**Kick-off: folding four-rotor crop-spraying drone**

Contractors and growers need to spray fields that are too wet, steep or tall for a tractor. We will build them a battery drone with four folding rotor arms, 500 a year.

**Flight**
- Payload: 30 litres of liquid, 30 kg. The pilot must see the weight left.
- Mass with battery and empty tank: 36.2 kg.
- Total thrust: at least 1.5 times the full weight.
- Hover with a full tank: 6 minutes, with a fifth of the charge left.

**Spraying**
- Up to 15 litres a minute in total.
- Droplet size is set in flight. The finest setting must hold up to 4 litres a minute.

**Handling**
- Folded, it goes in a van: 900 mm wide, 1,400 mm long and 1,150 mm high at most.
- One person folds it without tools. It must not take off with an arm unlocked.
- The battery changes without tools and charges on our field chargers, which serve 14-cell lithium packs of 52 V.

**Environment**
- Pesticide, liquid fertiliser, dust and sun, in air up to 40 °C. Users hose the craft down every day.

**Money and making**
- Parts and assembly: 6,000 US dollars without the battery.
- We are a farm-machinery maker with a metal shop and a plastics shop. We have no one to laminate composites by hand. Our presses mould sound walls up to about 4.5 mm thick in one shot.

Please come back with a layout, the sizes that carry load, and an honest list of what falls short.

---

### What 30 litres asks of each rotor

At the target mass the full craft weighs 66.2 kg. My pieces add up to about 42.3 kg with the battery, an estimate still to be weighed, so I size for 72.3 kg:

- Hover: 72.3 × 9.81 / 4 = 177 N a rotor.
- Required thrust: 1.5 × 177 = 266 N. I design for a peak of 308 N.
- Arm root: 308 N × 0.55 m = 169 N m at the fold.

### Where tank, battery and arms go

| Choice | Taken | Alternative | Why it loses |
|---|---|---|---|
| Body | Rectangle of aluminium box sections, tank dropped in | Carbon shell | Needs hand laminating, and a large tool for 500 a year |
| Battery | Behind the tank | On the tank | Upright, 940 + 333 = 1,273 mm high, and the limit is 1,150; flat, it covers the filler |
| Propeller | 1,092 mm | 900 mm | Induced power rises 1.21 times: 5.6 minutes, not 6 |
| Fold pins | Leaning 11° | Upright | Front and rear tubes are 50 mm thick with axes 28 mm apart, so they collide |
| Spray | Spinning discs | Pressure jets | A jet ties droplet size to flow |

Rotors stand 1,280 mm apart across and 1,176 mm along, which leaves 84 mm between neighbouring tips.

The liquid's centre lies 70 mm ahead of the rotors' middle. A full tank adds 300 × 0.07 / 1.176 / 2 = 9 N to each front rotor's quarter of the load and takes as much off each rear one's, about 5 % of hover thrust.

### Arms that fold past each other

With leaning pins, the front arms fold back and up and the rear arms forward and down. Rubber-lined clips on the rails hold them.

Each arm is a bought carbon tube, 50 by 46 mm. At its collar, 308 N × 0.513 m over 3,480 mm³ gives 45 MPa. The same tube in aluminium would add 0.2 kg an arm.

A 10 mm stainless pin joins arm and corner node. The lugs' middles are 77 mm apart, so 169 N m makes about 2.2 kN in each. A lever presses a hardened 8 mm roller into a hollow in both lugs. A 200 N sideways push at the pod puts 200 × 550 / 79 = 1.4 kN on the roller and bends it to about 370 MPa. A switch in one lug sees the roller only when the arm is both home and latched.

Rails and cross members are 30 × 60 × 2.5 mm. The worst rail section, at the hose hole, sees 308 N × 0.508 m, or about 39 MPa.

### Motor, blades and hub

| Axis | Needs | Has |
|---|---|---|
| Front rotor, full-tank hover at 186 N | 7.0 to 7.6 N m at 3,300 rpm | 7.9 N m rated |
| Rotor, 308 N | 11.5 to 12.6 N m at 4,240 rpm | 14.6 N m peak |
| Pump, 7.5 l/min | 24 W at 1.9 bar | 80 W, 2.5 bar |
| Disc, 2.3 l/min at 15,000 rpm | 0.038 N m | 0.038 N m rated |

A direct outrunner avoids a gearbox in spray and dust. Its shaft runs in two 6003 bearings. Its stator is 22 mm long: torque grows with length, and 18 mm would give 6.5 N m, 1.1 short of what a front rotor can ask in a full-tank hover. The controllers must hold the speed to 4,240 rpm, a limit that isn't in the model yet, so that the motors' spare torque can't load arms and blades beyond 308 N.

The blade's neck is up to 16 mm thick, far over our one-shot limit, so a ribbed nylon core is moulded first and the rest over it. At peak speed a blade pulls an estimated 9.7 kN. Its hardened bush sits 2 mm deep in both hub plates, and its chamfer leaves 1.7 mm of that to bear: 9,700 / 2 / (12 × 1.7) = about 240 MPa in 7075. The blade screw only clamps.

Nylon creeps under screws. The motor screws therefore tighten on aluminium pillars 0.2 mm shorter than seat, tube and clamp together: the plastic grips the tube first, then the metal comes solid.

### Tank, weighing and spray

The polyethylene tank holds about 36 litres to the brim, an estimate. It rests on three 100 kg weighing modules. Two loose pins keep it in the frame without taking its weight.

Each side has its own pump, meter channel and nozzle under a rear pod. The nozzle's feed pipe runs through the motor can's wall and cools it. A check valve stops drips.

### How each family is made

| Pieces | Material | Process and what it asks |
|---|---|---|
| Rails, cross members, braces, stalk tubes | 6061-T6 | Sawn stock, drilled except for the braces; the frame beams' mouths are milled to fit |
| Corner nodes, levers, controller cases | 6061-T6 | Milled; round pocket corners |
| Arm bases, hub plates | 7075-T6 | Milled |
| Motor bases and bells | 6061-T6 | Turned, then milled |
| Leg loops | 6061-T6 | Bent tube, 50 and 75 mm radii; bent as T4, then aged, since T6 would crack |
| Seats, clamps, clips, leg sockets, blades, nose | PA6-GF30 | Moulded; ribs and draft |
| Pod shells, canopies, tail tray | PC-ABS | Moulded, thin walls |
| Tank | HDPE | Rotomoulded, 3.5 mm wall; turned bosses are spin-welded in |
| Feet, clip liners | EPDM | Moulded |
| Rollers, blade bushes | 420 stainless | Turned, hardened, ground |

The cost aim decides two of these: stock box sections with milled corners for the frame, and a rotomoulded tank, whose tool is cheap for 500 pieces a year.

I buy motor windings and magnets, pumps, meter, radars, camera, flight electronics, connectors, tank cap and battery.

### Leads through a moving joint

The pack feeds two busbars in the tail. Two 10 mm² leads and a signal lead run inside the frame and tube to each controller. In the tube they lie in a coil with at least 230 mm to spare; folding draws out 160 mm at most. Plastic and rubber liners cover the edges at the fold. The rear arms also carry the spray hose and nozzle lead.

### Assembly and service

1. Bond and screw nodes, cross members and rails; bolt on the legs.
2. Fit clips, weighing modules and battery socket.
3. Pin on the arms, then build up pods, motors and nozzles.
4. Fit nose, tail and electronics.
5. Lower in the tested tank, then fit propellers and battery.

A front controller unplugs downward after four screws; at the rear the nozzle's hose and lead, which pass through the case, must come off too. Pulling one sprung plunger frees the battery, which lifts out.

### Check against the brief

The model that follows doesn't yet have the speed limit called for above, nor the feet set further back and the lead fuses called for below; all three hold up its release.

| Target | Verdict |
|---|---|
| 30 litres, weight shown | Met on volume, by estimate; weighing accuracy to be tested |
| 36.2 kg | Missed: about 42.3 kg. The 6.1 kg over is 20 % of all but the pack, so no cheap change removes it: can you accept this mass, plus what the changes below add? |
| Thrust 1.5 times weight | To be tested: 4 × 308 / (72.3 × 9.81) = 1.74, but air at 40 °C is about 8 % thinner than at 15 °C. Unless the 308 N allows for that, 1.60 is left, before the changes below add mass; if the test falls short, the speed limit must rise, and blades and arms be worked out again for it |
| 6 minutes | To be tested: 24 Ah / (4 × 53 A) = 6.8 minutes for the rotors alone; pumps, discs, electronics, hot air and the mass that the changes below add take a little off |
| 15 l/min | To be tested; the pumps have pressure and power in hand |
| Finest droplets to 4 l/min | To be tested: 4.6 l/min by calculation with water, before the drag of seal and air |
| Folded size | Met: about 800 × 1,210 × 1,041 mm |
| Folding without tools, by one person | No tools needed; on slopes, one side at a time tips it less, but how steep a slope that allows has to be worked out, and the rear feet must move back; handling to be tested |
| No take-off unlocked | Each latch has a switch; the interlock is to be tested |
| Battery change, 14-cell charging | Change met: one plunger, pulled by hand, frees the pack. Charging met on cells and voltage, 14 and 52 V; does your chargers' plug fit the pack's blade connector? |
| Washing, chemicals, dust, sun, 40 °C | To be tested, the PC-ABS covers also against solvents in the sprays; the sealing of rotor motors, meter, level probe, lamps, distribution board, battery and its socket needs confirming. The controller case should run 26 K above the air in hover |
| 6,000 dollars | Not costed; parts and assembly must be priced before release. The stock frame sections and the tank's cheap tool serve it |

Of these I accept only the coarser droplets at full flow; the rest stays open:

- A front rotor's full-tank hover takes up to 7.6 of the motors' 7.9 N m, a rating scaled by length from the 18 mm size: 6.5 × 22 / 18. The long stator also leaves the bell's fan slots only 11 mm high, so the motors' temperature needs a test in 40 °C air at the final mass; if they overheat, slots or stator must grow.
- At 7.5 l/min a disc slows to about 4,600 rpm and droplets coarsen.
- The blades should twist unstably only from about 5,900 rpm. Flutter, fatigue, the bond between the shots and the 45 MPa on the nylon eye still need a spin test before any flight; if the eye gives way, it and its bush must grow.
- The user must fold one side at a time. With both front arms folded first and the tank empty, the craft tips back on a slope of about 5°, and sooner with the battery out, which lies ahead of the balance point. The rear feet must move back until either folding order is safe on the slopes where the craft is folded, even with no battery; how far has to be worked out, and longer leg loops add mass.
- An electronic trip at 160 A in each controller protects its motor. The leads from the busbars to the controllers have no fuse of their own, only the pack's. Each plus lead needs one at the busbar that carries the current of peak thrust and blows before the lead overheats; room for it has to be found in the tail.

design.py (build123d, millimetres) builds the pieces and their assembly, and ends with product, the parts list, where each made piece names the folder of its shop programs. Its other words: bodies: what moves as one, the first standing still; joins: how the copies of a body hold; joints: a tree, each at 0 in the pose drawn; stops: copies that meet at the end of a range; springs: their two ends; cables: drawn only; order: each copy with the way it comes from, and how far; show: about six seconds of the product at work; carries: the load of its use; yearly: how many are made in a year; spec: the ratings, loads, sizes and flows of such a product; drives: what moves each axis; tools: tool points with their payload; balances: it walks, flies, swims or balances. Part 1 of 5:

FILE: design.py
"""Folding four-rotor crop sprayer of the 30 litre class. The nose points to -y, the craft's left side to +x."""

import math
from collections import defaultdict, namedtuple
from functools import cache

from build123d import *


CUT = Mode.SUBTRACT
ON_PLANE = (Align.CENTER, Align.CENTER, Align.MIN)
UP, DOWN = (0, 0, 1), (0, 0, -1)
FLIP = Rot(180, 0, 0)
SIDES = (1, -1)
Drilled = namedtuple("Drilled", "at along d depth tapped", defaults=[False])


def sin(angle):
    return math.sin(math.radians(angle))


def cos(angle):
    return math.cos(math.radians(angle))


def tan(angle):
    return math.tan(math.radians(angle))


def spot(place, *point):
    return (place * Pos(*point)).position


def way(place, *direction):
    return spot(place, *direction) - place.position


# ---------------------------------------------------------------- sizes

# Layout
ROTOR_X, ROTOR_Y, ARM_SWEEP = 640, 588, 38
FRAME_Z, ARM_STEP = 668, 14  # the front arms lie a step above the rails' middle, the rear ones a step below
ROTOR_POSE = (39, 129, 139, 42)
BLADE_POSE = ((0, 0), (-6, 6), (2, -2), (0, 0))

# Mouldings
CORNER_R, ROOT_R, SHUT_OFF = 1.2, 0.9, 3.5  # inside corners between walls, and at the roots of ribs and bosses; lean of an opening's edge
WELL_R = 0.6  # round a screw well's floor, clear of the head

# Frame
RAIL_X, CROSS_Y = 155, 205
RAIL_W, RAIL_H, RAIL_WALL = 30, 60, 2.5
RAIL_END, CROSS_END = 150, 110
RAIL_IN, RAIL_OUT = RAIL_X - RAIL_W / 2, RAIL_X + RAIL_W / 2
CROSS_IN, CROSS_OUT = CROSS_Y - RAIL_W / 2, CROSS_Y + RAIL_W / 2
FRAME_TOP = FRAME_Z + RAIL_H / 2
SPIGOT_L, SPIGOT_PLAY, SPIGOT_LEAD, SPIGOT_SCREW_Z = 34, 0.2, 0.8, 22  # epoxy fills the play and bears 2 MPa at peak thrust
MOUTH_W, MOUTH_H, MOUTH_R, MOUTH_L = 25.6, 55.6, 4.2, SPIGOT_L + 1  # the beams' ends are milled to size inside
DUCT_W, DUCT_H = 19, 34  # cable way through each spigot
PORT_XS, PORT_D, TRUNK_Z, TRUNK_PORT_D = (28, 60), 25, 14, 14  # cable ports to nose and tail
PORT_LIP = 1.3  # the covers' smaller holes keep the leads off the metal's edge
RIVET_NUTS = {4: (6, 10, 6), 5: (7, 12, 7)}  # body, length, thread length
WALL_SCREWS, WALL_NUT_HEAD = [(s * 44, -22) for s in SIDES], 0.7  # hold the backs of nose and tail
TANK_PIN_AT, TANK_PIN_PLAY = (-36, -22), 1.5
HOSE_PORT_Y, HOSE_PORT_D, LANE_X = 80, 23, 5
SCALE_PORT_Z, SCALE_PORT_D = 21.5, 10  # passes the front weighing module's plug

# Corner node and fold hinge; the hinge's z is the pin, its x runs out along the arm, its y to the folding side
NODE_HALF, NODE_BODY_H, NODE_WALL, NODE_FLOOR, NODE_BACK, NODE_COVER_T = 48, 68, 5.5, 8, 246, 0.8
POST_WALL, CHAMBER_BEND_R = 4, 20  # the wall behind the cover's post leaves room for its driver
LUG_WINDOW_X, LUG_WINDOW_YS = (-40, 6), ((-68, -45), (-40, -13))
PIN_LEAN, PIN_REACH, PIN_OFFSET, PIN_AHEAD = 11, 550, 40, 14
FOLD = 128
PIN_D, PIN_PLAY, PIN_SEAT, PIN_SPOT_D = 10, 0.02, 43, 21
FORK_FLOOR, FORK_HALF, FORK_BACK, LUG_R = -44, 34.1, -56, 14
STOP_AT, STOP_PROUD, STOP_L = (-67, -6), 0.5, 12  # a set screw in the fork's floor takes up the lock's play and sets its preload
BASE_TAIL = FORK_FLOOR + STOP_PROUD
BUSH_D, BUSH_L, BUSH_FLANGE = 12, 12, 1.95
BOSS_HALF, BOSS_R, BASE_SIDE = 32, 12, -70
SOCKET_D, SOCKET_FLOOR, BLOCK_END, COLLAR_END, CROSS_BOLT_AT = 50.1, -24, 34, 51, -12
BASE_WAY_D, WAY_BORE, WAY_FLANGE, BOLT_SLEEVE_D, BOLT_SLEEVE_L = 42, 36, 1.5, 8, 45.3  # the leads slide on nylon only
WINDOW, WINDOW_R, WINDOW_LINER_T, WINDOW_LINER_L = (-62, -20, -29, 8), 10.5, 2, 10  # cable window in the fork's floor

# Latch; places on the lever count from its pivot
LEVER_AT, LEVER_H, LEVER_OPEN, LEVER_PIN_D = (-16, -82), 21.6, 45, 6
ROLLER_AT, ROLLER_D, ROLLER_L, ROLLER_PRESS = (18, 3), 8, 84, 0.03
KEEPER_X, TRIGGER_AT, TRIGGER_T, TRIGGER_PRESS, TRIGGER_PIN_D = 40, (36, -4), 6, 12, 3
SPRING_X, SPRING_SEATS, SPRING_D, SPRING_WIRE, SPRING_FREE = 56, (-5, 9.5), 4.4, 0.6, 18.2  # 3.5 to 7 N at the thumb
HEEL_X, HEEL_FLOOR, HEEL_GAP = 20, -4, 0.25  # with the lever open, the trigger rests on its heel, one degree on
LEVER_FACES, LEVER_FLOOR, LEVER_SLOT, LEVER_WINDOW_END = (-9, 11), 8.5, (23.5, 84), 49
LUG_EDGE = LEVER_AT[1] + ROLLER_AT[1] + ROLLER_D / 2
HOOK_X = LEVER_AT[0] + ROLLER_AT[0] + ROLLER_D / 2
SENSOR_AT, SENSOR_D, SENSOR_L, SENSOR_GAP = (1, LUG_EDGE, -39), 4, 15, 0.3  # a switch in the thinner lug sees the roller home in its hollow
SENSOR_WAY_AT, SENSOR_WAY_LEAN = (LUG_WINDOW_X[0], -52, -43), 8  # its lead's hole from the lug's window to the chamber

# Arm and pod; x runs out along the tube from the rotor's axis, z up from the tube's
TUBE_D, TUBE_WALL, TUBE_END = 50, 2, 38
TUBE_ROOT = -PIN_REACH - PIN_AHEAD
MOTOR_Z, CLAMP_Z, SEAT_HALF, SEAT_WALL, SEAT_GAP = 46, -32, 41, 2.6, 0.2
SEAT_BACK, CLAMP_BACK, PEG_X, PEG_D, PEG_L = -82, -62, 19, 6, 70
PILLAR_D, PILLAR_BORE, MOTOR_WASHER_D, WASHER_M6_T = 9, 6.5, 14, 1.6  # sleeves that take the motor screws' preload
SEAT_SQUEEZE = 0.2  # the pillars are this much shorter than seat, tube and clamp together
MOTOR_SCREWS = [(x * 19, y * 33) for x in SIDES for y in SIDES]
PHASE_Y, PHASE_PITCH = 31, 7
POD_WALL, POD_TOP, POD_BOTTOM = 1.8, 45.5, -46
POD_ROWS = [(-48, 53, -76, 38, 32), (-42, 62, -83, 46, 40), (-33, 66, -85, 51, 45), (-20, 67, -86, 54, 47),
            (0, 67, -95, 58, 49), (18, 66, -105, 62, 51), (36, 65, -107, 63, 52), (48, 59, -104, 58, 49)]  # z, nose, back, half widths
POD_SCREWS = [(30, -7), (-40, -7)]
COVER_X, COVER_HALF, COVER_H = (-105, -61), 45, 31
COVER_SCREWS = [(-74, y * 32) for y in SIDES]

# Motor controller; z down from the seat clamp
CASE_X, CASE_L, CASE_W, CASE_ROOM, CASE_FLOOR, CASE_H = -9, 88, 85, 16, 20, 26
ROOM_L, ROOM_W, ROOM_R, SUMP_Y, SUMP_DEPTH = 70, 81, 4.5, -11, 18  # the sump takes the chips under the board
CASE_SCREWS = [(x * 39, y * 22) for x in SIDES for y in SIDES]
FIN_L, FIN_T, FIN_PITCH, FINS, SHORT_FIN_L, SHORT_FINS = 68, 1.6, 6.4, 14, 15, 8
CASE_PAD = (SHORT_FINS - 1) * FIN_PITCH + FIN_T
ESC_L, ESC_W, BOARD_T, PAD_T, CHIMNEY_D = 68, 79, 1.6, 1, 16
ESC_SCREWS = [(-12.5, 1), (13, 2), (-29, 32), (29, 32)]
ESC_CANS, ESC_COIL = [*((11 * k - 27.5, -17) for k in range(6)), (-24, -31), (3, -31), (14.5, -31), (27.5, -3.4)], (-10.5, -31)
Coupling = namedtuple("Coupling", "at size poles")
COUPLINGS = {"Phase": Coupling((-CASE_X, PHASE_Y), (22, 9), [(k * PHASE_PITCH, 0) for k in (-1, 0, 1)]),
             "Supply": Coupling((-25, 0), (15, 18), [(3, 4.5), (3, -4.5)])}  # the controller plugs onto the seat clamp
SIGNAL_X, SOCKET_H, POLE_D, POLE_L, POLE_HOLE, PLUG_NECK = -4.5, 6, 4.5, 10, 3.6, 7
LEAD_ENDS = [(c.at[0] + x, c.at[1] + y) for c in COUPLINGS.values() for x, y in c.poles]
RELIEF_D, RELIEF, RESIN_ZS = 6, 1.2, (3, 5.5)  # room under the soldered poles; resin over the board
STALK_SCREWS = [(s * 17, s * 8.5) for s in SIDES]

# Motor; z up from its base
MOTOR_D, BASE_T, STATOR_SEAT_D = 118, 10.5, 44
BEARING_D, BEARING_BORE, BEARING_W, BEARING_ZS = 35, 17, 10, (10, 38)  # 6003
BEARING_TOP = BEARING_ZS[1] + BEARING_W
STATOR_D, STATOR_Z, STATOR_H, SLOTS, POLES = 106, 19, 22, 36, 42
YOKE_D, YOKE_BORE, YOKE_Z, BELL_Z = 116, 112, 11.5, 48
SKIRT_BORE = 114  # the yoke carries no flux below the magnets
BELL_D, BELL_ROOF, BELL_TOP, HUB_Z, BELL_HUB_D, BELL_ROOM_D = 121, 63.5, 66, 70, 40, 109
FAN_SLOTS, FAN_SLOT_W, FAN_SLOT_TOP = 12, 18, 59
SHAFT_HEAD_D, SHAFT_TOP, SHAFT_PRESS = 22, 73, 0.04

# Propeller: 186 N at a front rotor in hover with a full tank, at 3,300 rpm and 7 to 7.6 N m; 308 N at 4,240 rpm and 11.5 to 12.6 N m
# The blades twist under half a degree there, and would diverge from 5,900 rpm; each pulls 9.7 kN, which is 28 MPa in its neck and 25 across its eye
PROP_D, PIVOT_R, HUB_END_R, HUB_WAIST, EYE_R = 1092, 35, 14, 22, 17
HUB_SCREWS = [(x * 8, y * 13) for x in SIDES for y in SIDES]
LOWER_PLATE_T, UPPER_PLATE_T, ROOT_H, WASHER_T, WAVE_GAP, BLADE_BUSH_D = 10, 4, 18, 1, 1, 12
BLADE_BUSH_SEAT, BLADE_BUSH_PLAY, BLADE_BORE = 2, 0.04, 12.2  # the bushes sit in both plates, so that the screws take none of the blades' pull
HUB_GAP = ROOT_H + 2 * WASHER_T + WAVE_GAP
BLADE_ROWS = [(8, 0, 0, 28, 0, 16), (17, 0, 0, 31, 0, 16), (26, 0, 0, 34, 6, 15), (40, 0, 0, 42, 15, 13), (58, 0, 0.2, 56, 20, 11.2),
              (85, 0, 0.4, 77, 21, 9.8), (120, 0, 0.6, 88, 17.5, 9), (165, 0, 0.8, 86, 13, 8.2), (220, 0, 0.8, 78, 9.5, 7.2),
              (285, 0, 0.8, 68, 7.5, 6.2), (350, 0, 0.6, 58, 6.5, 5.2), (410, -1, 0.2, 48, 5.5, 4.2), (460, -4, -1.4, 37, 5, 3.2),
              (492, -8, -4.2, 25, 5, 2.3), (PROP_D / 2 - PIVOT_R, -12, -8, 11, 5, 1.6)]  # from the pivot, y and z of the stacking line, chord, pitch, thickness
BLADE_STACK, BLADE_CAMBER = 0.41, 0.022  # shares of the chord: where the sections' centres lie, so that the pull runs straight through them; the mean line's rise
CORE_ROWS, CORE_T, CORE_RING, CORE_H, CORE_RIB_Y, CORE_RIB_T = BLADE_ROWS[:12], 4.4, (8.3, 12.7), 14, 3.4, 2.6  # the blade's first shot
CORE_EDGE = 1  # the core's edges are this thick, and end in a right angle
GATE_SUNK = 0.4  # the gates of blade and core lie on flats this far inside their eyes
BLADE_SWING = (-127, 122)

# Nozzle; z up, negative below the controller case
STALK_D, STALK_WALL, STALK_ZS, KNOB_Z = 18, 1.5, (-28, -170), -36
CAN_D, CAN_ZS, NOZZLE_MOTOR_D, NOZZLE_MOTOR_L, NOZZLE_MOTOR_Z = 34, (-251, -307, -313), 20, 42, -298
FEED_D, FEED_WALL, FEED_R, FEED_RUNS, FEED_BEND, FEED_BEND_R = 5, 0.5, 13.5, (60.5, 20, 14), 30, 15
VALVE_D, VALVE_L, VALVE_SOCKET, CAN_SCREW_Z = 12, 28, 8, -256
CAN_NOSE_R, FEED_SLIT, VANE_ROOT = 8, 0.4, 12  # the liquid leaves by a slit all round the hub, inside the vanes
DISC_D, DISC_Z, DISC_VANES, DISC_FLOOR, SPINDLE_D, SPINDLE_FLAT = 50, -323, 12, 1.5, 4, 1.6

# Landing gear
LEG_D, LEG_WALL, FOOT_X, FOOT_R, FOOT_L, FOOT_AT = 25, 1.5, 229, 26, 44, 235
FOOT_BORE = LEG_D - 0.4
LOOP_Y, LOOP_LEAN, LEG_RAKE, LEG_SHORT = -10, 8, 12.7, 10
KNEE_AT, KNEE_R, RISER_AT, ARCH_AT, ARCH_H, ARCH_R = 347, 75, 176, 116, 186, 50
LEG_TOP_Z = FRAME_Z - NODE_BODY_H / 2
POST_L, COVER_TOP = NODE_BODY_H - NODE_FLOOR, LEG_TOP_Z + NODE_BODY_H + NODE_COVER_T
LOOP_H = (LEG_TOP_Z - FOOT_R) / cos(LOOP_LEAN)
LEG_TOP_AT = KNEE_AT - LOOP_H * tan(LEG_RAKE)
BRACE_H, BRACE_SHORT, BRACE_WALL = 100, 15, 1
BRACE_L = 2 * round(FOOT_X - BRACE_H * sin(LOOP_LEAN) - BRACE_SHORT)
RISER_RAKE = math.degrees(math.atan2(RISER_AT - ARCH_AT, ARCH_H))
TEE_ANGLE = math.degrees(math.acos(sin(LOOP_LEAN) * cos(RISER_RAKE)))
TEE_WALL, TEE_GAP, TEE_SCREWS = 3.5, 0.3, [(25, 21.5), (19.5, -21.5)]
SLEEVE_L, SLEEVE_D, SLEEVE_FLANGE, SLEEVE_SCREW_Y, SLEEVE_PINCH = 92, 32, 4, 25, (-22, -72)
EAR_RIBS, EAR_RIB_T, EAR_RIB_H, LIMITER_D, LIMITER_FLANGE = (7.5, -13), 3, 30, 9, 1
SLEEVE_TILT = math.degrees(math.acos(cos(LOOP_LEAN) * cos(LEG_RAKE)))

# Arm clips
CLIP_YS, CLIP_W, CLIP_WALL, CLIP_SCREW_Z = (5, 65), 20, 4, 16
LINER_D, JAW_T, CLIP_MOUTH, CLIP_FLARE, CLIP_AIM = 56, 4.2, 47, 25, 8
JAW_RIB_H, JAW_RIB_T = 4, 3  # makes the jaw 2.5 times as stiff

# Covers, in the craft's coordinates: each facet by three corners of the left side
SHELL_WALL, SHELL_R, STUB_D, STUB_H, PILOT_D = 2, 8, 7, 8, 2.8
DECK_Z, EAR_X = FRAME_TOP + 3, 66  # ears that hang nose and tail on the cross members
BROW, CHEEK, JOWL, CHIN = (42, -396, 718), (124, -345, 684), (158, -320, 684), (116, -337, 611)
NOSE_FLOOR = 590
SNOUT = [(BROW, (0, -396, 718), (38, -392, 606)), (BROW, (38, -392, 606), (78, -358, 606)), ((0, -392, 606), (38, -392, 606), (0, -364, NOSE_FLOOR)),
         ((38, -392, 606), (78, -358, 606), (34, -364, NOSE_FLOOR)), ("z", NOSE_FLOOR), ("y", -325), ("x", 84), ("z", 760)]
NOSE = [SNOUT[0], (BROW, CHEEK, CHIN), (CHEEK, JOWL, CHIN), (JOWL, (90, -220, 698), (143, -314, 612)), ((78, -357, 606), CHIN, (66, -336, NOSE_FLOOR)),
        (CHIN, (143, -317, 612), (105, -312, NOSE_FLOOR)), ((143, -314, 612), (82, -222, 622), (112, -300, NOSE_FLOOR)),
        ((0, -CROSS_OUT, DECK_Z), (50, -CROSS_OUT, DECK_Z), (0, -CROSS_OUT - 1.5, NOSE_FLOOR)), ("z", NOSE_FLOOR), ("z", 760)]
RADAR_BAY = [((0, -389, 718), (30, -389, 718), (0, -385, 606)), ((30, -389, 702), (33, -400, 702), (33, -385, 580)), ("z", 702), ("z", 560), ("y", -420)]
CANOPY = [(BROW, (0, -396, 718), (0, -395, 740)), (BROW, CHEEK, (123, -343, 740)), (CHEEK, JOWL, (157, -318, 740)), (JOWL, (170, -192, 684), (168, -192, 760)),
          ((0, -192, 732), (50, -192, 732), (0, -194, 808)), ((0, -396, 724), (42, -396, 724), (0, -352, 770)), ((0, -352, 770), (58, -352, 770), (0, -275, 808)),
          ("z", 809), ((55, -192, 810), (55, -275, 808), (166, -200, 772)), ((58, -352, 770), (55, -275, 808), (160, -296, 742)),
          ((58, -352, 770), (42, -396, 724), (158, -320, 722)), ("z", 660)]
CANOPY_RIM, CANOPY_NOTCH_Y = FRAME_Z + ARM_STEP + NODE_HALF + 2, -304
APRON_X, APRON_Y, APRON_Z = 150, -204, 703.5  # the canopy's back reaches down to the frame
DRAIN_D, NOSE_DRAINS, TRAY_DRAINS = 6, [(x * 62, -300) for x in SIDES], [(x * 56, 256) for x in SIDES]
HORN_AT, HORN_TOP, HORN_R, ANTENNA_AT = (127, -233), 847, 12, (131, -235)
NOSE_POSTS = [(x * 84, -322) for x in SIDES]
CAMERA_AT, CAMERA_SCREWS, CAMERA_LEAD_Y = (0, -388, 565), [(x * 14, -352) for x in SIDES], -354
TAIL_SEAM, TAIL_FLOOR = FRAME_Z - ARM_STEP + NODE_HALF + 1, 602
TAIL = [((0, 190, 703), (50, 190, 703), (0, 193, 788)), ((152, 190, 703), (152, 268, 703), (150, 190, 741)), ((152, 268, 703), (104, 316, 703), (150, 268, 741)),
        ((0, 316, 703), (104, 316, 703), (0, 314, 741)), ((150, 190, 748), (150, 268, 741), (112, 237, 789)), ((150, 268, 741), (104, 314, 741), (112, 240, 789)),
        ((0, 314, 741), (104, 314, 741), (0, 262, 789)), ("z", 789), ("z", 680)]
PLUG_BAY = [((0, CROSS_OUT, 703), (40, CROSS_OUT, 703), (0, CROSS_OUT + 4, 790)), ((46, 228, 703), (47, 180, 703), (49, 228, 790)), ("y", 170), ("z", 670), ("z", 810)]
TRAY = [((0, CROSS_OUT, TAIL_SEAM), (50, CROSS_OUT, TAIL_SEAM), (0, CROSS_OUT + 1.3, TAIL_FLOOR)), ((104, 220, 703), (104, 316, 703), (100, 220, TAIL_FLOOR)),
        ((0, 316, 703), (50, 316, 703), (0, 314, 638)), ((0, 314, 638), (50, 314, 638), (0, 286, TAIL_FLOOR)), ("z", TAIL_FLOOR), ("z", 740)]
TAIL_POSTS = [(x * 70, 300) for x in SIDES]
RADAR_SIZE, RADAR_SCREWS = (76, 54, 14), [(x * 33, y * 22) for x in SIDES for y in SIDES]
MODULES = {"Flight controller": ((0, -322), 0, (72, 44, 22)), "Positioning receiver": ((27, -262), 90, (46, 44, 18)),
           "Power module": ((-27, -262), 90, (46, 44, 24))}  # place, turn, case
MODULE_EAR_T = 2.5

# Distribution board
PDB_AT, PDB_L, PDB_W, BATTERY_LEAD_X, BATTERY_LEAD_Z = (0, 258, 620), 170, 64, 13, 714
PDB_SCREWS = [(x * 79, y * 24) for x in SIDES for y in SIDES]
BUSBAR_L, BUSBAR_W, BUSBAR_T, BUSBAR_YS = 118, 14, 3, (2, 24)
Lug = namedtuple("Lug", "stud reach width thick height")
LUGS = {"Battery": Lug(6, BATTERY_LEAD_X, 12, 3, 26), "Arm": Lug(5, 10.5, 9, 2, 19)}
STUD_L, STUDS = 15, [("Battery", 0, 1), *(("Arm", s * (x - out * LUGS["Arm"].reach), s * out) for x, out in zip(PORT_XS, (-1, 1)) for s in SIDES)]  # lug, x, the way it points
PDB_OUTLETS = [(x, -25) for x in (-PORT_XS[1], -PORT_XS[0], 0, *PORT_XS)]
PDB_BUS = {user: (x, -13) for user, x in (("trunk", 0), ("meter", 26), ("radar", 40), ("rotor", 54.5), ("switch", 68))}
GLAND_HALF, GLAND_H, GLAND_T = 24, 22, 5

# Tank, in the craft's coordinates
TANK_WALL, TANK_R, TANK_SEAT, TANK_TOP, TANK_BOTTOM, FUNNEL_Z = 3.5, 16, 716, 940, 276, 412
FRONT_SEAT = 700
BAND_X, WAIST_X = 137, 133
CHANNEL_Y = 24  # a channel stiffens the back wall and takes the probe's lead
FUNNEL_FRONT = ((0, -130, TANK_BOTTOM), (50, -130, TANK_BOTTOM), (0, -184, FUNNEL_Z))
FUNNEL_BACK = ((0, 12, TANK_BOTTOM), (50, 12, TANK_BOTTOM), (0, 38, FUNNEL_Z))
TANK_LOWER = [("z", TANK_BOTTOM), ("z", 780), ("x", WAIST_X), ("y", -184), ("y", 38), FUNNEL_FRONT, FUNNEL_BACK,
              ((66, 0, TANK_BOTTOM), (66, -50, TANK_BOTTOM), (WAIST_X, 0, FUNNEL_Z))]
TANK_UPPER = [("z", TANK_SEAT), ("z", TANK_TOP), ("x", 178), ("y", -188), ("y", 39), ((178, 0, 885), (178, -50, 885), (122, 0, TANK_TOP)),
              ((0, -188, 890), (50, -188, 890), (0, -146, TANK_TOP)), ((0, 39, 928), (50, 39, 928), (0, 30, TANK_TOP))]
TANK_BAND = [("x", BAND_X), ((BAND_X, -98, 500), (BAND_X, -98, 600), (129, -112, 500)), ((BAND_X, -20, 500), (BAND_X, -20, 600), (129, -6, 500)),
             ((BAND_X, 0, 428), (BAND_X, -50, 428), (129, 0, 418)), ((BAND_X, 0, 626), (BAND_X, -50, 626), (129, 0, 636)), ("z", 407), ("z", 647), ("y", -120), ("y", 2)]
TANK_HAUNCH = [((WAIST_X, 0, 704), (WAIST_X, -50, 704), (145, 0, TANK_SEAT)), ("x", 160), ("y", -183), ("y", 37), ("z", 660), ("z", 770)]
TANK_HOLLOWS = [[("y", -158), ((58, -158, 500), (58, -158, 600), (68, -184, 500)), ("z", FRONT_SEAT), ((0, -158, 416), (50, -158, 416), (0, -184, 396)), ("y", -230)],
                [("y", -179), ((44, -179, 800), (44, -179, 850), (54, -188, 800)), ((0, -179, 856), (40, -179, 856), (0, -188, 866)),
                 ((0, -179, 770), (40, -179, 770), (0, -188, 760)), ("y", -230)],
                [("z", TANK_TOP - 7), ((12, 0, TANK_TOP - 7), (12, -50, TANK_TOP - 7), (21, 0, TANK_TOP)), ("z", 990), ("y", -230), ("y", 80)],
                [("y", CHANNEL_Y), ((58, CHANNEL_Y, 500), (58, CHANNEL_Y, 600), (68, 38, 500)), ((0, CHANNEL_Y, 446), (50, CHANNEL_Y, 446), (0, 38, 428)),
                 ((0, CHANNEL_Y, 880), (50, CHANNEL_Y, 880), (0, 38, 898)), ("y", 80)]]
NECK_AT, NECK_TILT, NECK_D, NECK_L = (68, -52, TANK_TOP), 17, 84, 86.5
NECK_STUB, NECK_MOUTH, FILLER_BORE, NECK_PITCH, NECK_THREAD, NECK_LAND_D = 55, 70, 65, 6, 16, 76  # the cap is off in under three turns
CAP_D, CAP_H, CAP_WALL, CAP_RIBS, GASKET_T, VENT_D = 97, 38, 3, 8, 2, 12
STRAINER_D, STRAINER_T, STRAINER_SUNK = 70, 1.5, 2  # its rim lies below the face that the gasket seals on
GASKET_SQUEEZE = 0.3
OUTLET_UP, OUTLET_HOLE, OUTLET_THREAD, OUTLET_BORE, OUTLET_L, OUTLET_PAD = 34, 24, 30, 18, 20, 4
WELD_D, WELD_FLANGE, WELD_LIP, WELD_L = 16, 24, 2, 19  # bosses that are spin-welded into the wall, so that no screw pierces it
PROBE_AT, PROBE_THREAD, PROBE_STEM = (-48, -52), 10, 8
PROBE_Z = TANK_TOP + WELD_LIP + GASKET_T - GASKET_SQUEEZE
PLATE_T, PLATE_BOSSES = 4, [(x * 34, y) for x in SIDES for y in (86, 30)]  # on the funnel's back
PUMP_AT, PUMP_R, PUMP_L, PUMP_EAR = (45, 36), 28, 76, (13, 35)
PUMP_PORT, PUMP_LIFT, DELIVERY_LEAN = (26, 36), PUMP_R + 4, 26
METER_UP, METER_EAR, METER_PORT = 136, (54, -40), 20
METER_BARREL = (PUMP_AT[0] + PUMP_PORT[0] + (METER_UP - PUMP_AT[1]) * tan(DELIVERY_LEAN), 26)
HOSE_SAG = (92, -50, 218)
SCALE_H, SCALE_PITCH, FRONT_SCALE_Y, BRACKET_SIDE, BRACKET_T, BRACKET_L = TANK_SEAT - FRAME_TOP, 44, -173, 30, 4, 60
FRONT_SCALE_Z, BRACKET_SCREW_Z = FRONT_SEAT - SCALE_H, 20

# Battery bay
BATTERY_Y, BATTERY_SIZE, BAY_BOTTOM = 106, (216, 120, 333), 433
GUIDE_X, GUIDE_HALF, GUIDE_DEPTH, GUIDE_WALL, GUIDE_TONGUE, LEDGE_T, GUIDE_SCREW_Z = 109, 44, 17, 2.5, 25, 4, 21
GUIDE_TOP, PLUNGER_Z, PLUNGER_D, PLUNGER_STROKE = 55, 42, 5, 6  # the battery's latch, above the rails' middle
GUIDE_FLARE, GUIDE_LEAD = 8, 24  # ramps and the grooves' mouths catch a pack that is this far off, over this height
RAMP_HALF, RAMP_TOP = GUIDE_HALF - 5, GUIDE_TOP + GUIDE_LEAD
PLUG_H, PLUG_SCREW_X, PLUG_FLOAT, PLUG_MOUNT_D = 30, 36, 1, 9  # the socket floats on rubber, and the ledges carry the pack
PLUG_BLADES, PLUG_PITCH, PLUG_PIN_X, PLUG_PIN_D, PLUG_PIN_L = 8, 5, 24, 6, 22

# Leads and hoses; in the arm tube each has its lane, an angle from the floor
BATTERY_LEAD, POWER_LEAD, MOTOR_LEAD, TRUNK_LEAD, BUS_LEAD, SENSOR_LEAD, SUCTION_HOSE, SPRAY_HOSE = 11, 6, 4.5, 4.5, 3, 2.5, 12, 8
SPIRAL_R, BUNDLE_R, POWER_LANE, NOZZLE_LANE, GROMMET_X, GROMMET_T, GROMMET_LIP = 16, 13.5, 23, 53, -105, 6, 1.5
SPIRAL_TURNS, GROMMET_SPREAD, GROMMET_SLIT = (5, 5, 5.5, 5.5), 1.5, 0.5  # the grommet's lanes lie further apart; its slits are this share of a lead

# Standard screws: head diameter, head height, key
HEADS = {"ISO4762": {2: (3.8, 2, 1.5), 3: (5.5, 3, 2.5), 4: (7, 4, 3), 5: (8.5, 5, 4), 6: (10, 6, 5)},
         "ISO7380": {3: (5.7, 1.65, 2), 4: (7.6, 2.2, 2.5), 5: (9.5, 2.75, 3), 6: (10.5, 3.3, 4), 8: (14, 4.4, 5)},
         "TAPPING": {2.2: (4.2, 1.8, 1.5), 3.5: (6.6, 2.9, 2.5), 4.8: (9.1, 4, 3)}}


# ---------------------------------------------------------------- datum frames


def other_side(place):
    """The place across the craft's middle plane, for a piece mirrored about its own XY plane."""
    across = lambda v: Vector(-v.X, v.Y, v.Z)
    return Plane(across(place.position), across(way(place, 1, 0, 0)), -across(way(place, *UP))).location


def corners(place):
    """From a place at the front left corner: front left, front right, rear left, rear right."""
    rear = Pos(0, 0, FRAME_Z) * FLIP * Pos(0, 0, -FRAME_Z) * place
    return [place, other_side(place), rear, other_side(rear)]


def facing(at, normal):
    """A place whose z is that normal, and whose x is level."""
    level = Vector(UP).cross(Vector(normal))
    return Plane(at, level if level.length > 1e-6 else (1, 0, 0), normal).location


def on_facet(facet, outward, z):
    """The place at height z in the middle of a facet that faces forward (-1) or backward (1)."""
    low, slope = Vector(facet[0]), Vector(facet[2]) - Vector(facet[0])
    return facing(low + slope * ((z - low.Z) / slope.Z), Vector(0, 1, -slope.Y / slope.Z) * outward)


ARMS = [Plane(p.position, way(p, 1, 0, 0), UP).location for p in corners(Pos(ROTOR_X, -ROTOR_Y, FRAME_Z + ARM_STEP) * Rot(0, 0, -ARM_SWEEP))]
HINGE = ARMS[0] * Pos(TUBE_ROOT, 0, 0) * Rot(0, PIN_LEAN, 0) * Pos(PIN_AHEAD, PIN_OFFSET, 0)
NODE = Pos(RAIL_X, -CROSS_Y, FRAME_Z + ARM_STEP)
FORK = Plane(NODE.inverse() * HINGE)
FORK_FACE = Plane(FORK.origin, FORK.y_dir, FORK.x_dir)
SPIGOTS = [Plane((0, CROSS_Y - RAIL_END, -ARM_STEP), (-1, 0, 0), (0, 1, 0)), Plane((CROSS_END - RAIL_X, 0, -ARM_STEP), (0, -1, 0), (-1, 0, 0))]
SOCKET = Plane((-PIN_AHEAD, -PIN_OFFSET, 0), (0, 1, 0), (cos(PIN_LEAN), 0, sin(PIN_LEAN)))
FOLDED = HINGE * Rot(0, 0, FOLD) * HINGE.inverse() * ARMS[0]
FOLDED_WAY = way(FOLDED, 1, 0, 0)
JAWS = [Plane(FOLDED.position + FOLDED_WAY * ((y - FOLDED.position.Y) / FOLDED_WAY.Y), (1, 0, 0), (0, FOLDED_WAY.Y, FOLDED_WAY.Z)).location for y in CLIP_YS]
CLIPS = corners(JAWS[0])[:2] + corners(JAWS[1])[2:]
LOOPS = [facing((s * FOOT_X, LOOP_Y, FOOT_R), (s * cos(LOOP_LEAN), 0, sin(LOOP_LEAN))) for s in SIDES]
LEG_ENDS = [(LOOPS[0], -1), (LOOPS[1], 1), (LOOPS[0], 1), (LOOPS[1], -1)]
SLEEVES = [facing(spot(loop, end * LEG_TOP_AT, LOOP_H), way(loop, -end * sin(LEG_RAKE), cos(LEG_RAKE))) * Rot(0, 0, 90) for loop, end in LEG_ENDS]
SLEEVE_FACE = Rot(0, SLEEVE_TILT, 0)
NECK = Pos(NECK_AT) * Rot(0, NECK_TILT, 0)
OUTLET = on_facet(FUNNEL_FRONT, -1, TANK_BOTTOM + OUTLET_UP) * Pos(0, 0, OUTLET_PAD)
TANK_BACK = on_facet(FUNNEL_BACK, 1, TANK_BOTTOM)
PIN_SOCKETS = [facing((s * WAIST_X, TANK_PIN_AT[0], FRAME_Z + TANK_PIN_AT[1]), (s, 0, 0)) for s in SIDES]
PROBE = Pos(*PROBE_AT, TANK_TOP)
RADARS = [on_facet(RADAR_BAY[0], -1, 657) * Rot(0, 0, 90), on_facet(TRAY[2], 1, 671), facing((0, 254, TAIL_FLOOR), DOWN)]


# ---------------------------------------------------------------- sketches and forms


def outline(points, on=Plane.XY):
    """A sketch through (x, y) corners; a third number rounds that corner."""
    with BuildSketch() as sketch:
        anticlockwise = sum(a[0] * b[1] - b[0] * a[1] for a, b in zip(points, [*points[1:], points[0]])) > 0
        Polygon(*[p[:2] for p in (points if anticlockwise else points[::-1])], align=None)
        for x, y, radius in (p for p in points if len(p) == 3 and p[2]):
            fillet(sketch.vertices().sort_by_distance((x, y, 0))[0], radius)
    return on * sketch.face()


def oblong(x0, x1, y0, y1, radius=0, on=Plane.XY):
    return outline([(x0, y0, radius), (x1, y0, radius), (x1, y1, radius), (x0, y1, radius)], on)


def level(z):
    return Plane.XY.offset(z)


def both_halves(half):
    """An outline from its half above the x axis."""
    return half + [(p[0], -p[1], *p[2:]) for p in reversed(half) if p[1]]


def rod(at, along, d, length, end_d=None):
    plane = Plane(at, z_dir=along)
    return Solid.make_cone(d / 2, end_d / 2, length, plane) if end_d else Solid.make_cylinder(d / 2, length, plane)


def drills(holes):
    """The room that drilled and tapped holes take."""
    return [rod(Vector(h.at) - Vector(h.along), h.along, h.d, h.depth + 1) for h in holes]


def tub(x0, x1, y0, y1, radius, z0, z1, draft=1, on=Plane.XY):
    """A block that narrows by its draft from z0 to z1."""
    less = abs(z1 - z0) * tan(draft)
    ends = [oblong(x0, x1, y0, y1, radius, on.offset(z0)), oblong(x0 + less, x1 - less, y0 + less, y1 - less, radius, on.offset(z1))]
    return Solid.make_loft([face.outer_wire() for face in ends], ruled=True)


def turned(profile):
    """A solid of revolution from (radius, z) corners."""
    with BuildPart() as piece:
        revolve(outline(profile, Plane.XZ), Axis.Z)
    return piece.part


def ring_profile(bore, d, z0, z1, edge=0.3):
    return [(bore / 2, z0), (d / 2 - edge, z0), (d / 2, z0 + edge), (d / 2, z1 - edge), (d / 2 - edge, z1), (bore / 2, z1)]


def ring(bore, d, height):
    return turned([(bore / 2, 0), (d / 2, 0), (d / 2, height), (bore / 2, height)])


def mirrored(piece, about=Plane.XY):
    with BuildPart() as other:
        mirror(piece, about)
    return other.part


def sharp_edges(body, inside=True):
    """The edges where two faces meet in a sharp inside corner, or in a sharp outside one."""
    sides, found = defaultdict(list), ShapeList()
    for face in body.faces():
        for edge in face.edges():
            sides[edge].append(face)
    for edge, faces in sides.items():
        if len(faces) == 2:
            first, second = (face.normal_at(edge @ 0.5) for face in faces)
            if first.get_angle(second) > 30 and (first.cross(second).dot(edge % 0.5) < 0) == inside:
                found.append(edge)
    return found


def blunted(body, radius):
    """The body with its sharp edges rounded: cut from a moulding, it leaves round inside corners."""
    return body.fillet(radius, sharp_edges(body, inside=False))


def faceted(facets, inside, inset=0, radius=0):
    """The convex body round a point that the facets and their mirrored twins bound, set in by inset, with rounded edges."""
    with BuildPart() as body:
        with Locations(inside):
            Box(1200, 1200, 1200)
        for facet in facets:
            if len(facet) == 2:
                normal = Vector(*(axis == facet[0] for axis in "xyz"))
                corner = normal * facet[1]
            else:
                corner, second, third = map(Vector, facet)
                normal = (second - corner).cross(third - corner).normalized()
            normal *= math.copysign(1, normal.dot(corner - Vector(inside)))
            corner -= normal * (radius or inset)
            for s in SIDES if abs(normal.X) > 1e-6 else (1,):
                split(bisect_by=Plane((s * corner.X, corner.Y, corner.Z), z_dir=(s * normal.X, normal.Y, normal.Z)), keep=Keep.BOTTOM)
        if radius:
            offset(amount=radius - inset, kind=Kind.ARC)
    return body.part


def wells(spots, floor, rise, inset):
    """Screw wells sunk into a cover from above (rise 1) or below (-1); floor is the height of the face that shows inside the cover."""
    return [rod((x, y, floor + rise * (SHELL_WALL - inset)), (0, 0, rise), 9 + 2 * inset, 130, 13 + 2 * inset) for x, y in spots]


def stubs(spots, z):
    r, foot = STUB_D / 2, STUB_D / 2 + ROOT_R + 0.1
    return [Pos(x, y, z) * turned([(0, -0.5), (foot, -0.5), (foot, 0), (r, 0, ROOT_R), (r - 0.2, STUB_H), (0, STUB_H)]) for x, y in spots]


def pilots(spots, z):
    return [rod((x, y, z - SHELL_WALL - 1), UP, PILOT_D, STUB_H + SHELL_WALL + 2) for x, y in spots]


# ---------------------------------------------------------------- frame


def nut_hole(at, along, size):
    return Drilled(at, along, RIVET_NUTS[size][0], 4)


def rail_holes(side):
    holes = [Drilled((RAIL_W / 2, end * (RAIL_END - SPIGOT_L / 2), z * SPIGOT_SCREW_Z), (-1, 0, 0), 6.6, 4) for end in SIDES for z in SIDES]
    for clip in CLIPS[::2]:
        holes += [nut_hole(tuple(spot(clip, *clip_foot(clip), s * CLIP_SCREW_Z) - Vector(RAIL_X, 0, FRAME_Z)), (-1, 0, 0), 5) for s in SIDES]
    holes += [nut_hole((-RAIL_W / 2, BATTERY_Y, s * GUIDE_SCREW_Z), (1, 0, 0), 5) for s in SIDES]
    holes += [nut_hole((0, s * SCALE_PITCH / 2, RAIL_H / 2), DOWN, 4) for s in SIDES]
    holes += [nut_hole((RAIL_W / 2, *TANK_PIN_AT), (-1, 0, 0), 5), Drilled((-RAIL_W / 2, *TANK_PIN_AT), (1, 0, 0), 5.5, 4)]
    holes += [Drilled((0, HOSE_PORT_Y, -RAIL_H / 2), UP, HOSE_PORT_D, 4), Drilled((LANE_X, 0, RAIL_H / 2), DOWN, 8, 4)]
    return [h._replace(at=(side * h.at[0], *h.at[1:]), along=(side * h.along[0], *h.along[1:])) for h in holes]


PORTS = [(0, TRUNK_Z, TRUNK_PORT_D)] + [(s * x, 0, PORT_D) for x in PORT_XS for s in SIDES]
CROSS_HOLES = [Drilled((x, -RAIL_W / 2, z), (0, 1, 0), d, 4) for x, z, d in PORTS] + [Drilled((0, RAIL_W / 2, SCALE_PORT_Z), (0, -1, 0), SCALE_PORT_D, 4)]
CROSS_HOLES += [nut_hole((x, -RAIL_W / 2, z), (0, 1, 0), 4) for x, z in WALL_SCREWS]
CROSS_HOLES += [hole for s in SIDES for hole in (
    *[Drilled((s * (CROSS_END - SPIGOT_L / 2), RAIL_W / 2, z * SPIGOT_SCREW_Z), (0, -1, 0), 6.6, 4) for z in SIDES],
    *[nut_hole((s * x, 0, RAIL_H / 2), DOWN, 4) for x in (EAR_X, PLUG_SCREW_X)],
    nut_hole((s * SCALE_PITCH / 2, RAIL_W / 2, FRONT_SCALE_Z - BRACKET_SCREW_Z - FRAME_Z), (0, -1, 0), 5))]


def box_section(plane, half_length, holes):
    with BuildPart() as beam:
        with BuildSketch(plane):
            Rectangle(RAIL_W, RAIL_H)
            Rectangle(RAIL_W - 2 * RAIL_WALL, RAIL_H - 2 * RAIL_WALL, mode=CUT)
        extrude(amount=half_length, both=True)
        for s in SIDES:
            with BuildSketch(plane.offset(s * half_length)):
                RectangleRounded(MOUTH_W, MOUTH_H, MOUTH_R)
            extrude(amount=-s * MOUTH_L, mode=CUT)
        add(drills(holes), mode=CUT)
    return beam.part


def make_side_rail_left():
    return box_section(Plane.XZ, RAIL_END, rail_holes(1))


def make_side_rail_right():
    return mirrored(make_side_rail_left(), Plane.YZ)


def make_cross_member():
    return box_section(Plane.YZ, CROSS_END, CROSS_HOLES)


def by_fork(x, y, radius):
    """A corner of the node's plan, along and across the arm from the fold pin."""
    return (*tuple(FORK.origin + Vector(cos(ARM_SWEEP), -sin(ARM_SWEEP)) * x + FORK.y_dir * y)[:2], radius)


def node_plan(inset, fork_x, radius):
    """The node's body seen from above, or with inset its cover."""
    half, rail, cross, back = RAIL_W / 2 - inset, CROSS_Y - RAIL_END - inset, CROSS_END - RAIL_X + inset, CROSS_Y - NODE_BACK + inset
    shoulder = [] if inset else [by_fork(-84, LUG_R, 11)]
    heel = [by_fork(fork_x, LUG_EDGE, radius)] if inset else [by_fork(fork_x, LUG_EDGE, 0), by_fork(-50, LUG_EDGE, 11)]
    return [(-half, rail, radius), (half + inset, rail, radius), *shoulder, by_fork(fork_x, LUG_R - inset, radius), *heel,
            (cross, back, 11.5 - inset), (cross, half, radius), (-half, half, 17 + inset)]


def chamber_plan(radius):
    """The cable chamber is open on top, so its walls carry the arm's moment by bending."""
    half, rail, cross, back = RAIL_W / 2 - NODE_WALL, CROSS_Y - RAIL_END - NODE_WALL, CROSS_END - RAIL_X + NODE_WALL, CROSS_Y - NODE_BACK + POST_WALL
    x, y, _ = by_fork(FORK_BACK, LUG_R - NODE_WALL, radius)
    plan = [(-half, rail), (x - (rail - y) / tan(ARM_SWEEP), rail), (x, y), (x - (y - back) * tan(ARM_SWEEP), back), (cross, back), (cross, half)]
    return [*((*corner, radius) for corner in plan), (-half, half, CHAMBER_BEND_R)]


SPIGOT_HOLES = [Drilled(plane.from_local_coords((RAIL_WALL - RAIL_W / 2, s * SPIGOT_SCREW_Z, SPIGOT_L / 2)), plane.x_dir, 6, RAIL_W, True) for plane in SPIGOTS for s in SIDES]
STOP_HOLE = Drilled(FORK.from_local_coords((FORK_FLOOR, *STOP_AT)), -FORK.x_dir, 6, 20, True)
SENSOR_SEAT = Drilled(FORK.from_local_coords(SENSOR_AT), FORK.y_dir, SENSOR_D + 0.1, 11)
SENSOR_WAY = Drilled(FORK.from_local_coords(SENSOR_WAY_AT), FORK.z_dir * sin(SENSOR_WAY_LEAN) - FORK.x_dir * cos(SENSOR_WAY_LEAN), SENSOR_SEAT.d, 12)


def node_floor_holes(corner):
    """Tapped holes for the leg socket, and for the cover's post."""
    into = corners(NODE)[corner].inverse()
    holes = [(*tuple(spot(into * SLEEVES[corner], 0, s * SLEEVE_SCREW_Y, 0))[:2], 6) for s in SIDES]
    return holes + [(ANTENNA_AT[0] - RAIL_X, ANTENNA_AT[1] + CROSS_Y, 5)]


@cache
def node(corner):
    """A left corner node: spigots for rail and cross member, a cable chamber, and the fork with the latch's hollows. The rear one lies upside down."""
    low, high = -ARM_STEP - NODE_BODY_H / 2, -ARM_STEP + NODE_BODY_H / 2
    floor, rise = (low, 1) if corner == 0 else (high, -1)
    lug = [(FORK_BACK, LUG_R), (LUG_R, LUG_R, LUG_R - 1), (LUG_R, LUG_EDGE - 7, 3), (HOOK_X, LUG_EDGE - 7, 2), (HOOK_X, LUG_EDGE, 3.5), (FORK_BACK, LUG_EDGE)]
    with BuildPart() as piece:
        extrude(outline(lug, FORK), 70, both=True)
        Box(400, 400, 2 * NODE_HALF, mode=Mode.INTERSECT)
        extrude(outline(node_plan(0, -38, 0), level(low)), NODE_BODY_H)
        extrude(oblong(FORK_FLOOR, 40, -110, 40, 0, FORK), FORK_HALF, both=True, mode=CUT)
        for plane in SPIGOTS:
            with BuildSketch(plane):
                RectangleRounded(MOUTH_W - SPIGOT_PLAY, MOUTH_H - SPIGOT_PLAY, MOUTH_R)
            extrude(amount=SPIGOT_L)
            chamfer(piece.faces().sort_by_distance(plane.offset(SPIGOT_L).origin)[0].edges(), SPIGOT_LEAD)
            with BuildSketch(plane.offset(SPIGOT_L)):
                RectangleRounded(DUCT_W, DUCT_H, 5.5)
            extrude(amount=-SPIGOT_L - 12, mode=CUT)
        add(drills([*SPIGOT_HOLES, STOP_HOLE]), mode=CUT)
        extrude(outline(chamber_plan(8.5), level(floor + rise * NODE_FLOOR)), rise * NODE_BODY_H, mode=CUT)
        extrude(oblong(*WINDOW, WINDOW_R, FORK_FACE.offset(FORK_FLOOR)), -22, mode=CUT)
        for y0, y1 in LUG_WINDOW_YS:  # windows that leave the lugs ribbed
            extrude(oblong(*LUG_WINDOW_X, y0, y1, 6.5, FORK), 70, both=True, mode=CUT)
        add(rod(FORK.origin - FORK.z_dir * 70, FORK.z_dir, PIN_D, 140), mode=CUT)
        add([rod(FORK.origin + FORK.z_dir * (s * PIN_SEAT), FORK.z_dir * s, PIN_SPOT_D, 20) for s in SIDES], mode=CUT)
        add(drills([SENSOR_SEAT, SENSOR_WAY]), mode=CUT)
        add(drills(Drilled((x, y, floor), (0, 0, rise), d, NODE_FLOOR + 1) for x, y, d in node_floor_holes(corner)), mode=CUT)
    return piece.part


def make_front_node_left():
    return node(0)


def make_front_node_right():
    return mirrored(node(0))


def make_rear_node_left():
    return node(2)


def make_rear_node_right():
    return mirrored(node(2))


def make_node_cover():
    with BuildPart() as cover:
        extrude(outline(node_plan(0.5, FORK_BACK + 2.5, 8.5)), NODE_COVER_T)
        with Locations(node_floor_holes(0)[-1][:2]):
            Hole(5.5 / 2)
    return cover.part


def make_window_liner():
    """Keeps the leads off the edges of the node's window."""
    opening = [edge + s * WINDOW_LINER_T for edge, s in zip(WINDOW, SIDES * 2)]
    with BuildPart() as liner:
        extrude(oblong(*WINDOW, WINDOW_R), WINDOW_LINER_L / 2, both=True)
        extrude(oblong(*opening, WINDOW_R - WINDOW_LINER_T), WINDOW_LINER_L, both=True, mode=CUT)
        fillet([edge for face in liner.faces().filter_by(Axis.Z) for edge in face.inner_wires()[0].edges()], 1.5)
    return liner.part


def clip_foot(place):
    """Where the clip meets the middle of the rail, from its jaw."""
    return RAIL_OUT - place.position.X, round((FRAME_Z - place.position.Z) / way(place, 0, 1, 0).Z)


def clip_holes(place):
    x, y = clip_foot(place)
    return [Drilled((x + CLIP_WALL, y, s * CLIP_SCREW_Z), (-1, 0, 0), 5.5, CLIP_WALL + 1) for s in SIDES]

def clip_mouth():
    lips = both_halves([(47, CLIP_MOUTH / 2 + 40 * tan(CLIP_FLARE)), (0, CLIP_MOUTH / 2 - 7 * tan(CLIP_FLARE))])
    return Solid.extrude(outline(lips, level(-CLIP_W).rotated((0, 0, CLIP_AIM))), (0, 0, 2 * CLIP_W))


def arm_clip(place, drilled):
    """A ribbed stem with a jaw that takes the folded tube."""
    x, y = clip_foot(place)
    jaw, half, web = LINER_D / 2 + JAW_T, CLIP_W / 2, JAW_RIB_T / 2
    plan = [(x + 2, y + 15), (x + 2, y - 15), (-52, 0.4 * y), (-28, 3), (-4, 29), (x + 22, y + 12)]
    rise = (plan[1][1] - plan[2][1]) / (plan[2][0] - plan[1][0])
    with BuildPart() as clip:
        extrude(outline(plan), half, taper=1)
        with BuildSketch(level(web)):
            offset(outline([(x, y + 15.3), (x, y - 15 + 2 * rise), *plan[2:]]), -2.8, kind=Kind.INTERSECTION, mode=Mode.ADD)
        extrude(amount=half, taper=-1, mode=CUT)
        add(tub(x, x + CLIP_WALL, y - 16, y + 16, 0, 0, CLIP_SCREW_Z + 6.5, 0.5))
        revolve(outline([(0, 0), (jaw + JAW_RIB_H, 0), (jaw + JAW_RIB_H, web), (jaw, web), (jaw - 0.2, half), (0, half)], Plane.XZ), Axis.Z)
        fillet([edge for edge in sharp_edges(clip.part) if edge.center().X > x + CLIP_WALL + 1 or edge.center().Y > y - 15], ROOT_R)
        add([rod((0, 0, 0), UP, LINER_D - 0.1, half, LINER_D + 0.2), clip_mouth()], mode=CUT)
        mirror(about=Plane.XY)
        if drilled:
            add(drills(clip_holes(place)), mode=CUT)
    return clip.part


def make_upper_arm_clip(drilled=True):
    return arm_clip(CLIPS[0], drilled)


def make_lower_arm_clip(drilled=True):
    return arm_clip(CLIPS[2], drilled)


def make_clip_liner():
    """The tube snaps in past the two rubber lips."""
    with BuildPart() as liner:
        Cylinder(LINER_D / 2, CLIP_W)
        Hole(TUBE_D / 2)
        add(clip_mouth(), mode=CUT)
    return liner.part


BRACKET_HOLES = [hole for s in SIDES for hole in (Drilled((s * SCALE_PITCH / 2, FRONT_SCALE_Y + CROSS_IN, 0), UP, 4, 6, True),
                                                  Drilled((s * SCALE_PITCH / 2, 0, BRACKET_SCREW_Z), (0, 1, 0), 5.5, BRACKET_T + 1))]


def make_scale_bracket():
    with BuildPart() as bracket:
        extrude(oblong(0, BRACKET_SIDE, 0, BRACKET_SIDE, 0, Plane.YZ), BRACKET_L / 2, both=True)
        extrude(oblong(BRACKET_T, BRACKET_SIDE, BRACKET_T, BRACKET_SIDE, 0, Plane.YZ), BRACKET_L / 2, both=True, mode=CUT)
        add(drills(BRACKET_HOLES), mode=CUT)
    return bracket.part


def guide_wells(inset):
    reach = RAIL_IN - GUIDE_X - inset
    return [rod((0, s * GUIDE_SCREW_Z, 0), UP, 20 - 2 * inset, reach, 17.5 - 2 * inset) for s in SIDES]


GUIDE_HOLES = [Drilled((0, PLUNGER_Z, GUIDE_DEPTH), DOWN, 8, GUIDE_DEPTH + 3, True)]


def guide_ramp():
    """The guide's top leans back, to lead the pack in."""
    side = [(GUIDE_TOP - 1, 0), (GUIDE_TOP, 0), (RAMP_TOP, GUIDE_FLARE), (RAMP_TOP - 0.2, GUIDE_FLARE + GUIDE_WALL), (GUIDE_TOP - 1, GUIDE_WALL)]
    return Solid.extrude(outline(side, Plane.YZ.offset(-RAMP_HALF)), (2 * RAMP_HALF, 0, 0))


def make_battery_guide(drilled=True):
    """A ribbed panel (y up, z toward the rail) with a ramp, two pointed tongues and a ledge for the battery, and a boss for its latch."""
    low, high, w = BAY_BOTTOM - FRAME_Z, GUIDE_TOP, GUIDE_WALL
    with BuildPart() as guide:
        add(tub(-GUIDE_HALF, GUIDE_HALF, low, high, 4, 0, GUIDE_DEPTH))
        for x0, x1 in ((w - GUIDE_HALF, -GUIDE_TONGUE - 1), (1 - GUIDE_TONGUE, GUIDE_TONGUE - 1), (GUIDE_TONGUE + 1, GUIDE_HALF - w)):
            add(tub(x0, x1, low + w, high - w, 2, GUIDE_DEPTH, w), mode=CUT)
        fillet(sharp_edges(guide.part), CORNER_R)
        for x in (-GUIDE_TONGUE, GUIDE_TONGUE):
            tongue = [(x - 1.2, low + 2), (x + 1.2, low + 2), (x + 1.2, high - 14), (x + 0.55, high - 6), (x - 0.55, high - 6), (x - 1.2, high - 14)]
            extrude(outline(tongue), -6, taper=1)
        add(tub(4 - GUIDE_HALF, GUIDE_HALF - 4, low, low + LEDGE_T, 0, 0, -16, 0.5))
        add([*guide_wells(0), rod((0, PLUNGER_Z, 1), UP, 14.6, GUIDE_DEPTH - 1, 14)])
        fillet([edge for edge in sharp_edges(guide.part) if edge.center().Z > -1 and edge.center().Y > low + LEDGE_T - 1], ROOT_R)
        add(guide_ramp())
        for x in (-GUIDE_TONGUE, GUIDE_TONGUE):
            rib = [(high - 1, 1), (high + GUIDE_LEAD - 1, GUIDE_FLARE + 1), (high - 1, GUIDE_DEPTH - 1)]
            add(tub(x - 1.1, x + 1.1, high - 3, high + GUIDE_LEAD, 0, 0, GUIDE_DEPTH) & Solid.extrude(outline(rib, Plane.YZ.offset(x - 2)), (4, 0, 0)))
        fillet([edge for edge in sharp_edges(guide.part) if edge.center().Y > high - 1 and abs(edge.center().X) < RAMP_HALF - 1], ROOT_R)
        add(guide_wells(w), mode=CUT)
        add([*(rod((0, s * GUIDE_SCREW_Z, 0), UP, 5.5, 40) for s in SIDES), rod((0, PLUNGER_Z, 0), UP, 6.1, GUIDE_DEPTH, 6.5)], mode=CUT)
        if drilled:
            add(drills(GUIDE_HOLES), mode=CUT)
    return guide.part


# ---------------------------------------------------------------- fold hinge and latch


@cache
def make_arm_base_left():
    """The socket of the arm tube, with the boss for the fold pin and two ears for the lever."""
    px, py = LEVER_AT
    side = BASE_SIDE + PIN_OFFSET
    section = both_halves([(56, 40), (28, 40), (8, 29.5, 12), (-15, 29.5), (side + 2, 19, 11), (-56, 19)])
    plan = [(BASE_TAIL, -10), (-BOSS_R, -10, 8.5), (-BOSS_R, BOSS_R, BOSS_R - 0.5), (BOSS_R, BOSS_R, BOSS_R - 0.5), (BOSS_R, -10, 8.5), (40, -10), (40, BASE_SIDE),
            (px + 7.5, BASE_SIDE, 8.5), (px + 7.5, py - 7.5, 7), (px - 7.5, py - 7.5, 7), (px - 7.5, BASE_SIDE, 8.5), (BASE_TAIL, BASE_SIDE)]
    collar = both_halves([(29, 29, 28.5), (-12, 29), (side, 12)])
    with BuildPart() as base:
        extrude(outline(section, SOCKET.offset(BLOCK_END)), -80)
        extrude(outline(plan), BOSS_HALF, both=True, mode=Mode.INTERSECT)
        extrude(outline(collar, SOCKET.offset(BLOCK_END)), COLLAR_END - BLOCK_END)
        extrude(oblong(FORK_FLOOR, 15, BASE_SIDE, 0, 0, level(BOSS_HALF)), 10, mode=CUT)
        extrude(oblong(-60, 20, BASE_SIDE - 30, BASE_SIDE), LEVER_H / 2 + 0.2, both=True, mode=CUT)
        add(rod(SOCKET.offset(SOCKET_FLOOR).origin, SOCKET.z_dir, SOCKET_D, 90), mode=CUT)
        add(rod(SOCKET.offset(COLLAR_END - 0.4).origin, SOCKET.z_dir, SOCKET_D, 1, SOCKET_D + 2), mode=CUT)
        add(rod(SOCKET.origin, -SOCKET.z_dir, BASE_WAY_D, 50), mode=CUT)
        add(rod(SOCKET.from_local_coords((side, 0, CROSS_BOLT_AT)), SOCKET.x_dir, 5, 30), mode=CUT)
        add(rod(SOCKET.from_local_coords((0, 0, CROSS_BOLT_AT)), SOCKET.x_dir, 5.5, 31), mode=CUT)
        add(rod((px + KEEPER_X, BASE_SIDE, 0), (0, 1, 0), 5, 12), mode=CUT)
        Hole(BUSH_D / 2)
        with Locations(LEVER_AT):
            Hole(LEVER_PIN_D / 2)
    return base.part


def make_arm_base_right():
    return mirrored(make_arm_base_left())


def make_way_liner():
    """A bell mouth for the leads in the arm base's tail; the tube traps its flange."""
    length, bore = (-BASE_TAIL - PIN_AHEAD - 0.2) / cos(PIN_LEAN) + SOCKET_FLOOR, WAY_BORE / 2
    profile = [(bore, 0), (bore + 1.5, -WAY_FLANGE), (TUBE_D / 2 - 0.5, -WAY_FLANGE), (TUBE_D / 2 - 0.5, 0), (BASE_WAY_D / 2 - 0.15, 0), (BASE_WAY_D / 2 - 0.3, 12), (bore + 0.2, 12)]
    mouth = Plane((0, 0, length), z_dir=(-sin(PIN_LEAN), 0, cos(PIN_LEAN)))
    with BuildPart() as liner:
        revolve(outline(profile, Plane.XZ), Axis.Z)
        split(bisect_by=mouth, keep=Keep.BOTTOM)
        fillet(liner.faces().filter_by(mouth)[0].inner_wires()[0].edges(), 2)
    return liner.part


PIN_FLATS, PIN_HEAD_H, PIN_SHANK, PIN_THREAD = 13, 5, 2 * PIN_SEAT + 0.1, 11  # the nut tightens its washer on the shoulder, not on the fork
FOLD_PIN = [(0, -PIN_SHANK - PIN_THREAD), (2.4, -PIN_SHANK - PIN_THREAD), (3, 0.6 - PIN_SHANK - PIN_THREAD), (3, -PIN_SHANK), (4.6, -PIN_SHANK),
            (PIN_D / 2 - PIN_PLAY, 0.6 - PIN_SHANK), (PIN_D / 2 - PIN_PLAY, 0), (7.5, 0), (7.5, PIN_HEAD_H - 0.5), (7, PIN_HEAD_H), (0, PIN_HEAD_H)]


def make_fold_pin():
    with BuildPart() as pin:
        revolve(outline(FOLD_PIN, Plane.XZ), Axis.Z)
        Box(30, PIN_FLATS, 300, mode=Mode.INTERSECT)
    return pin.part
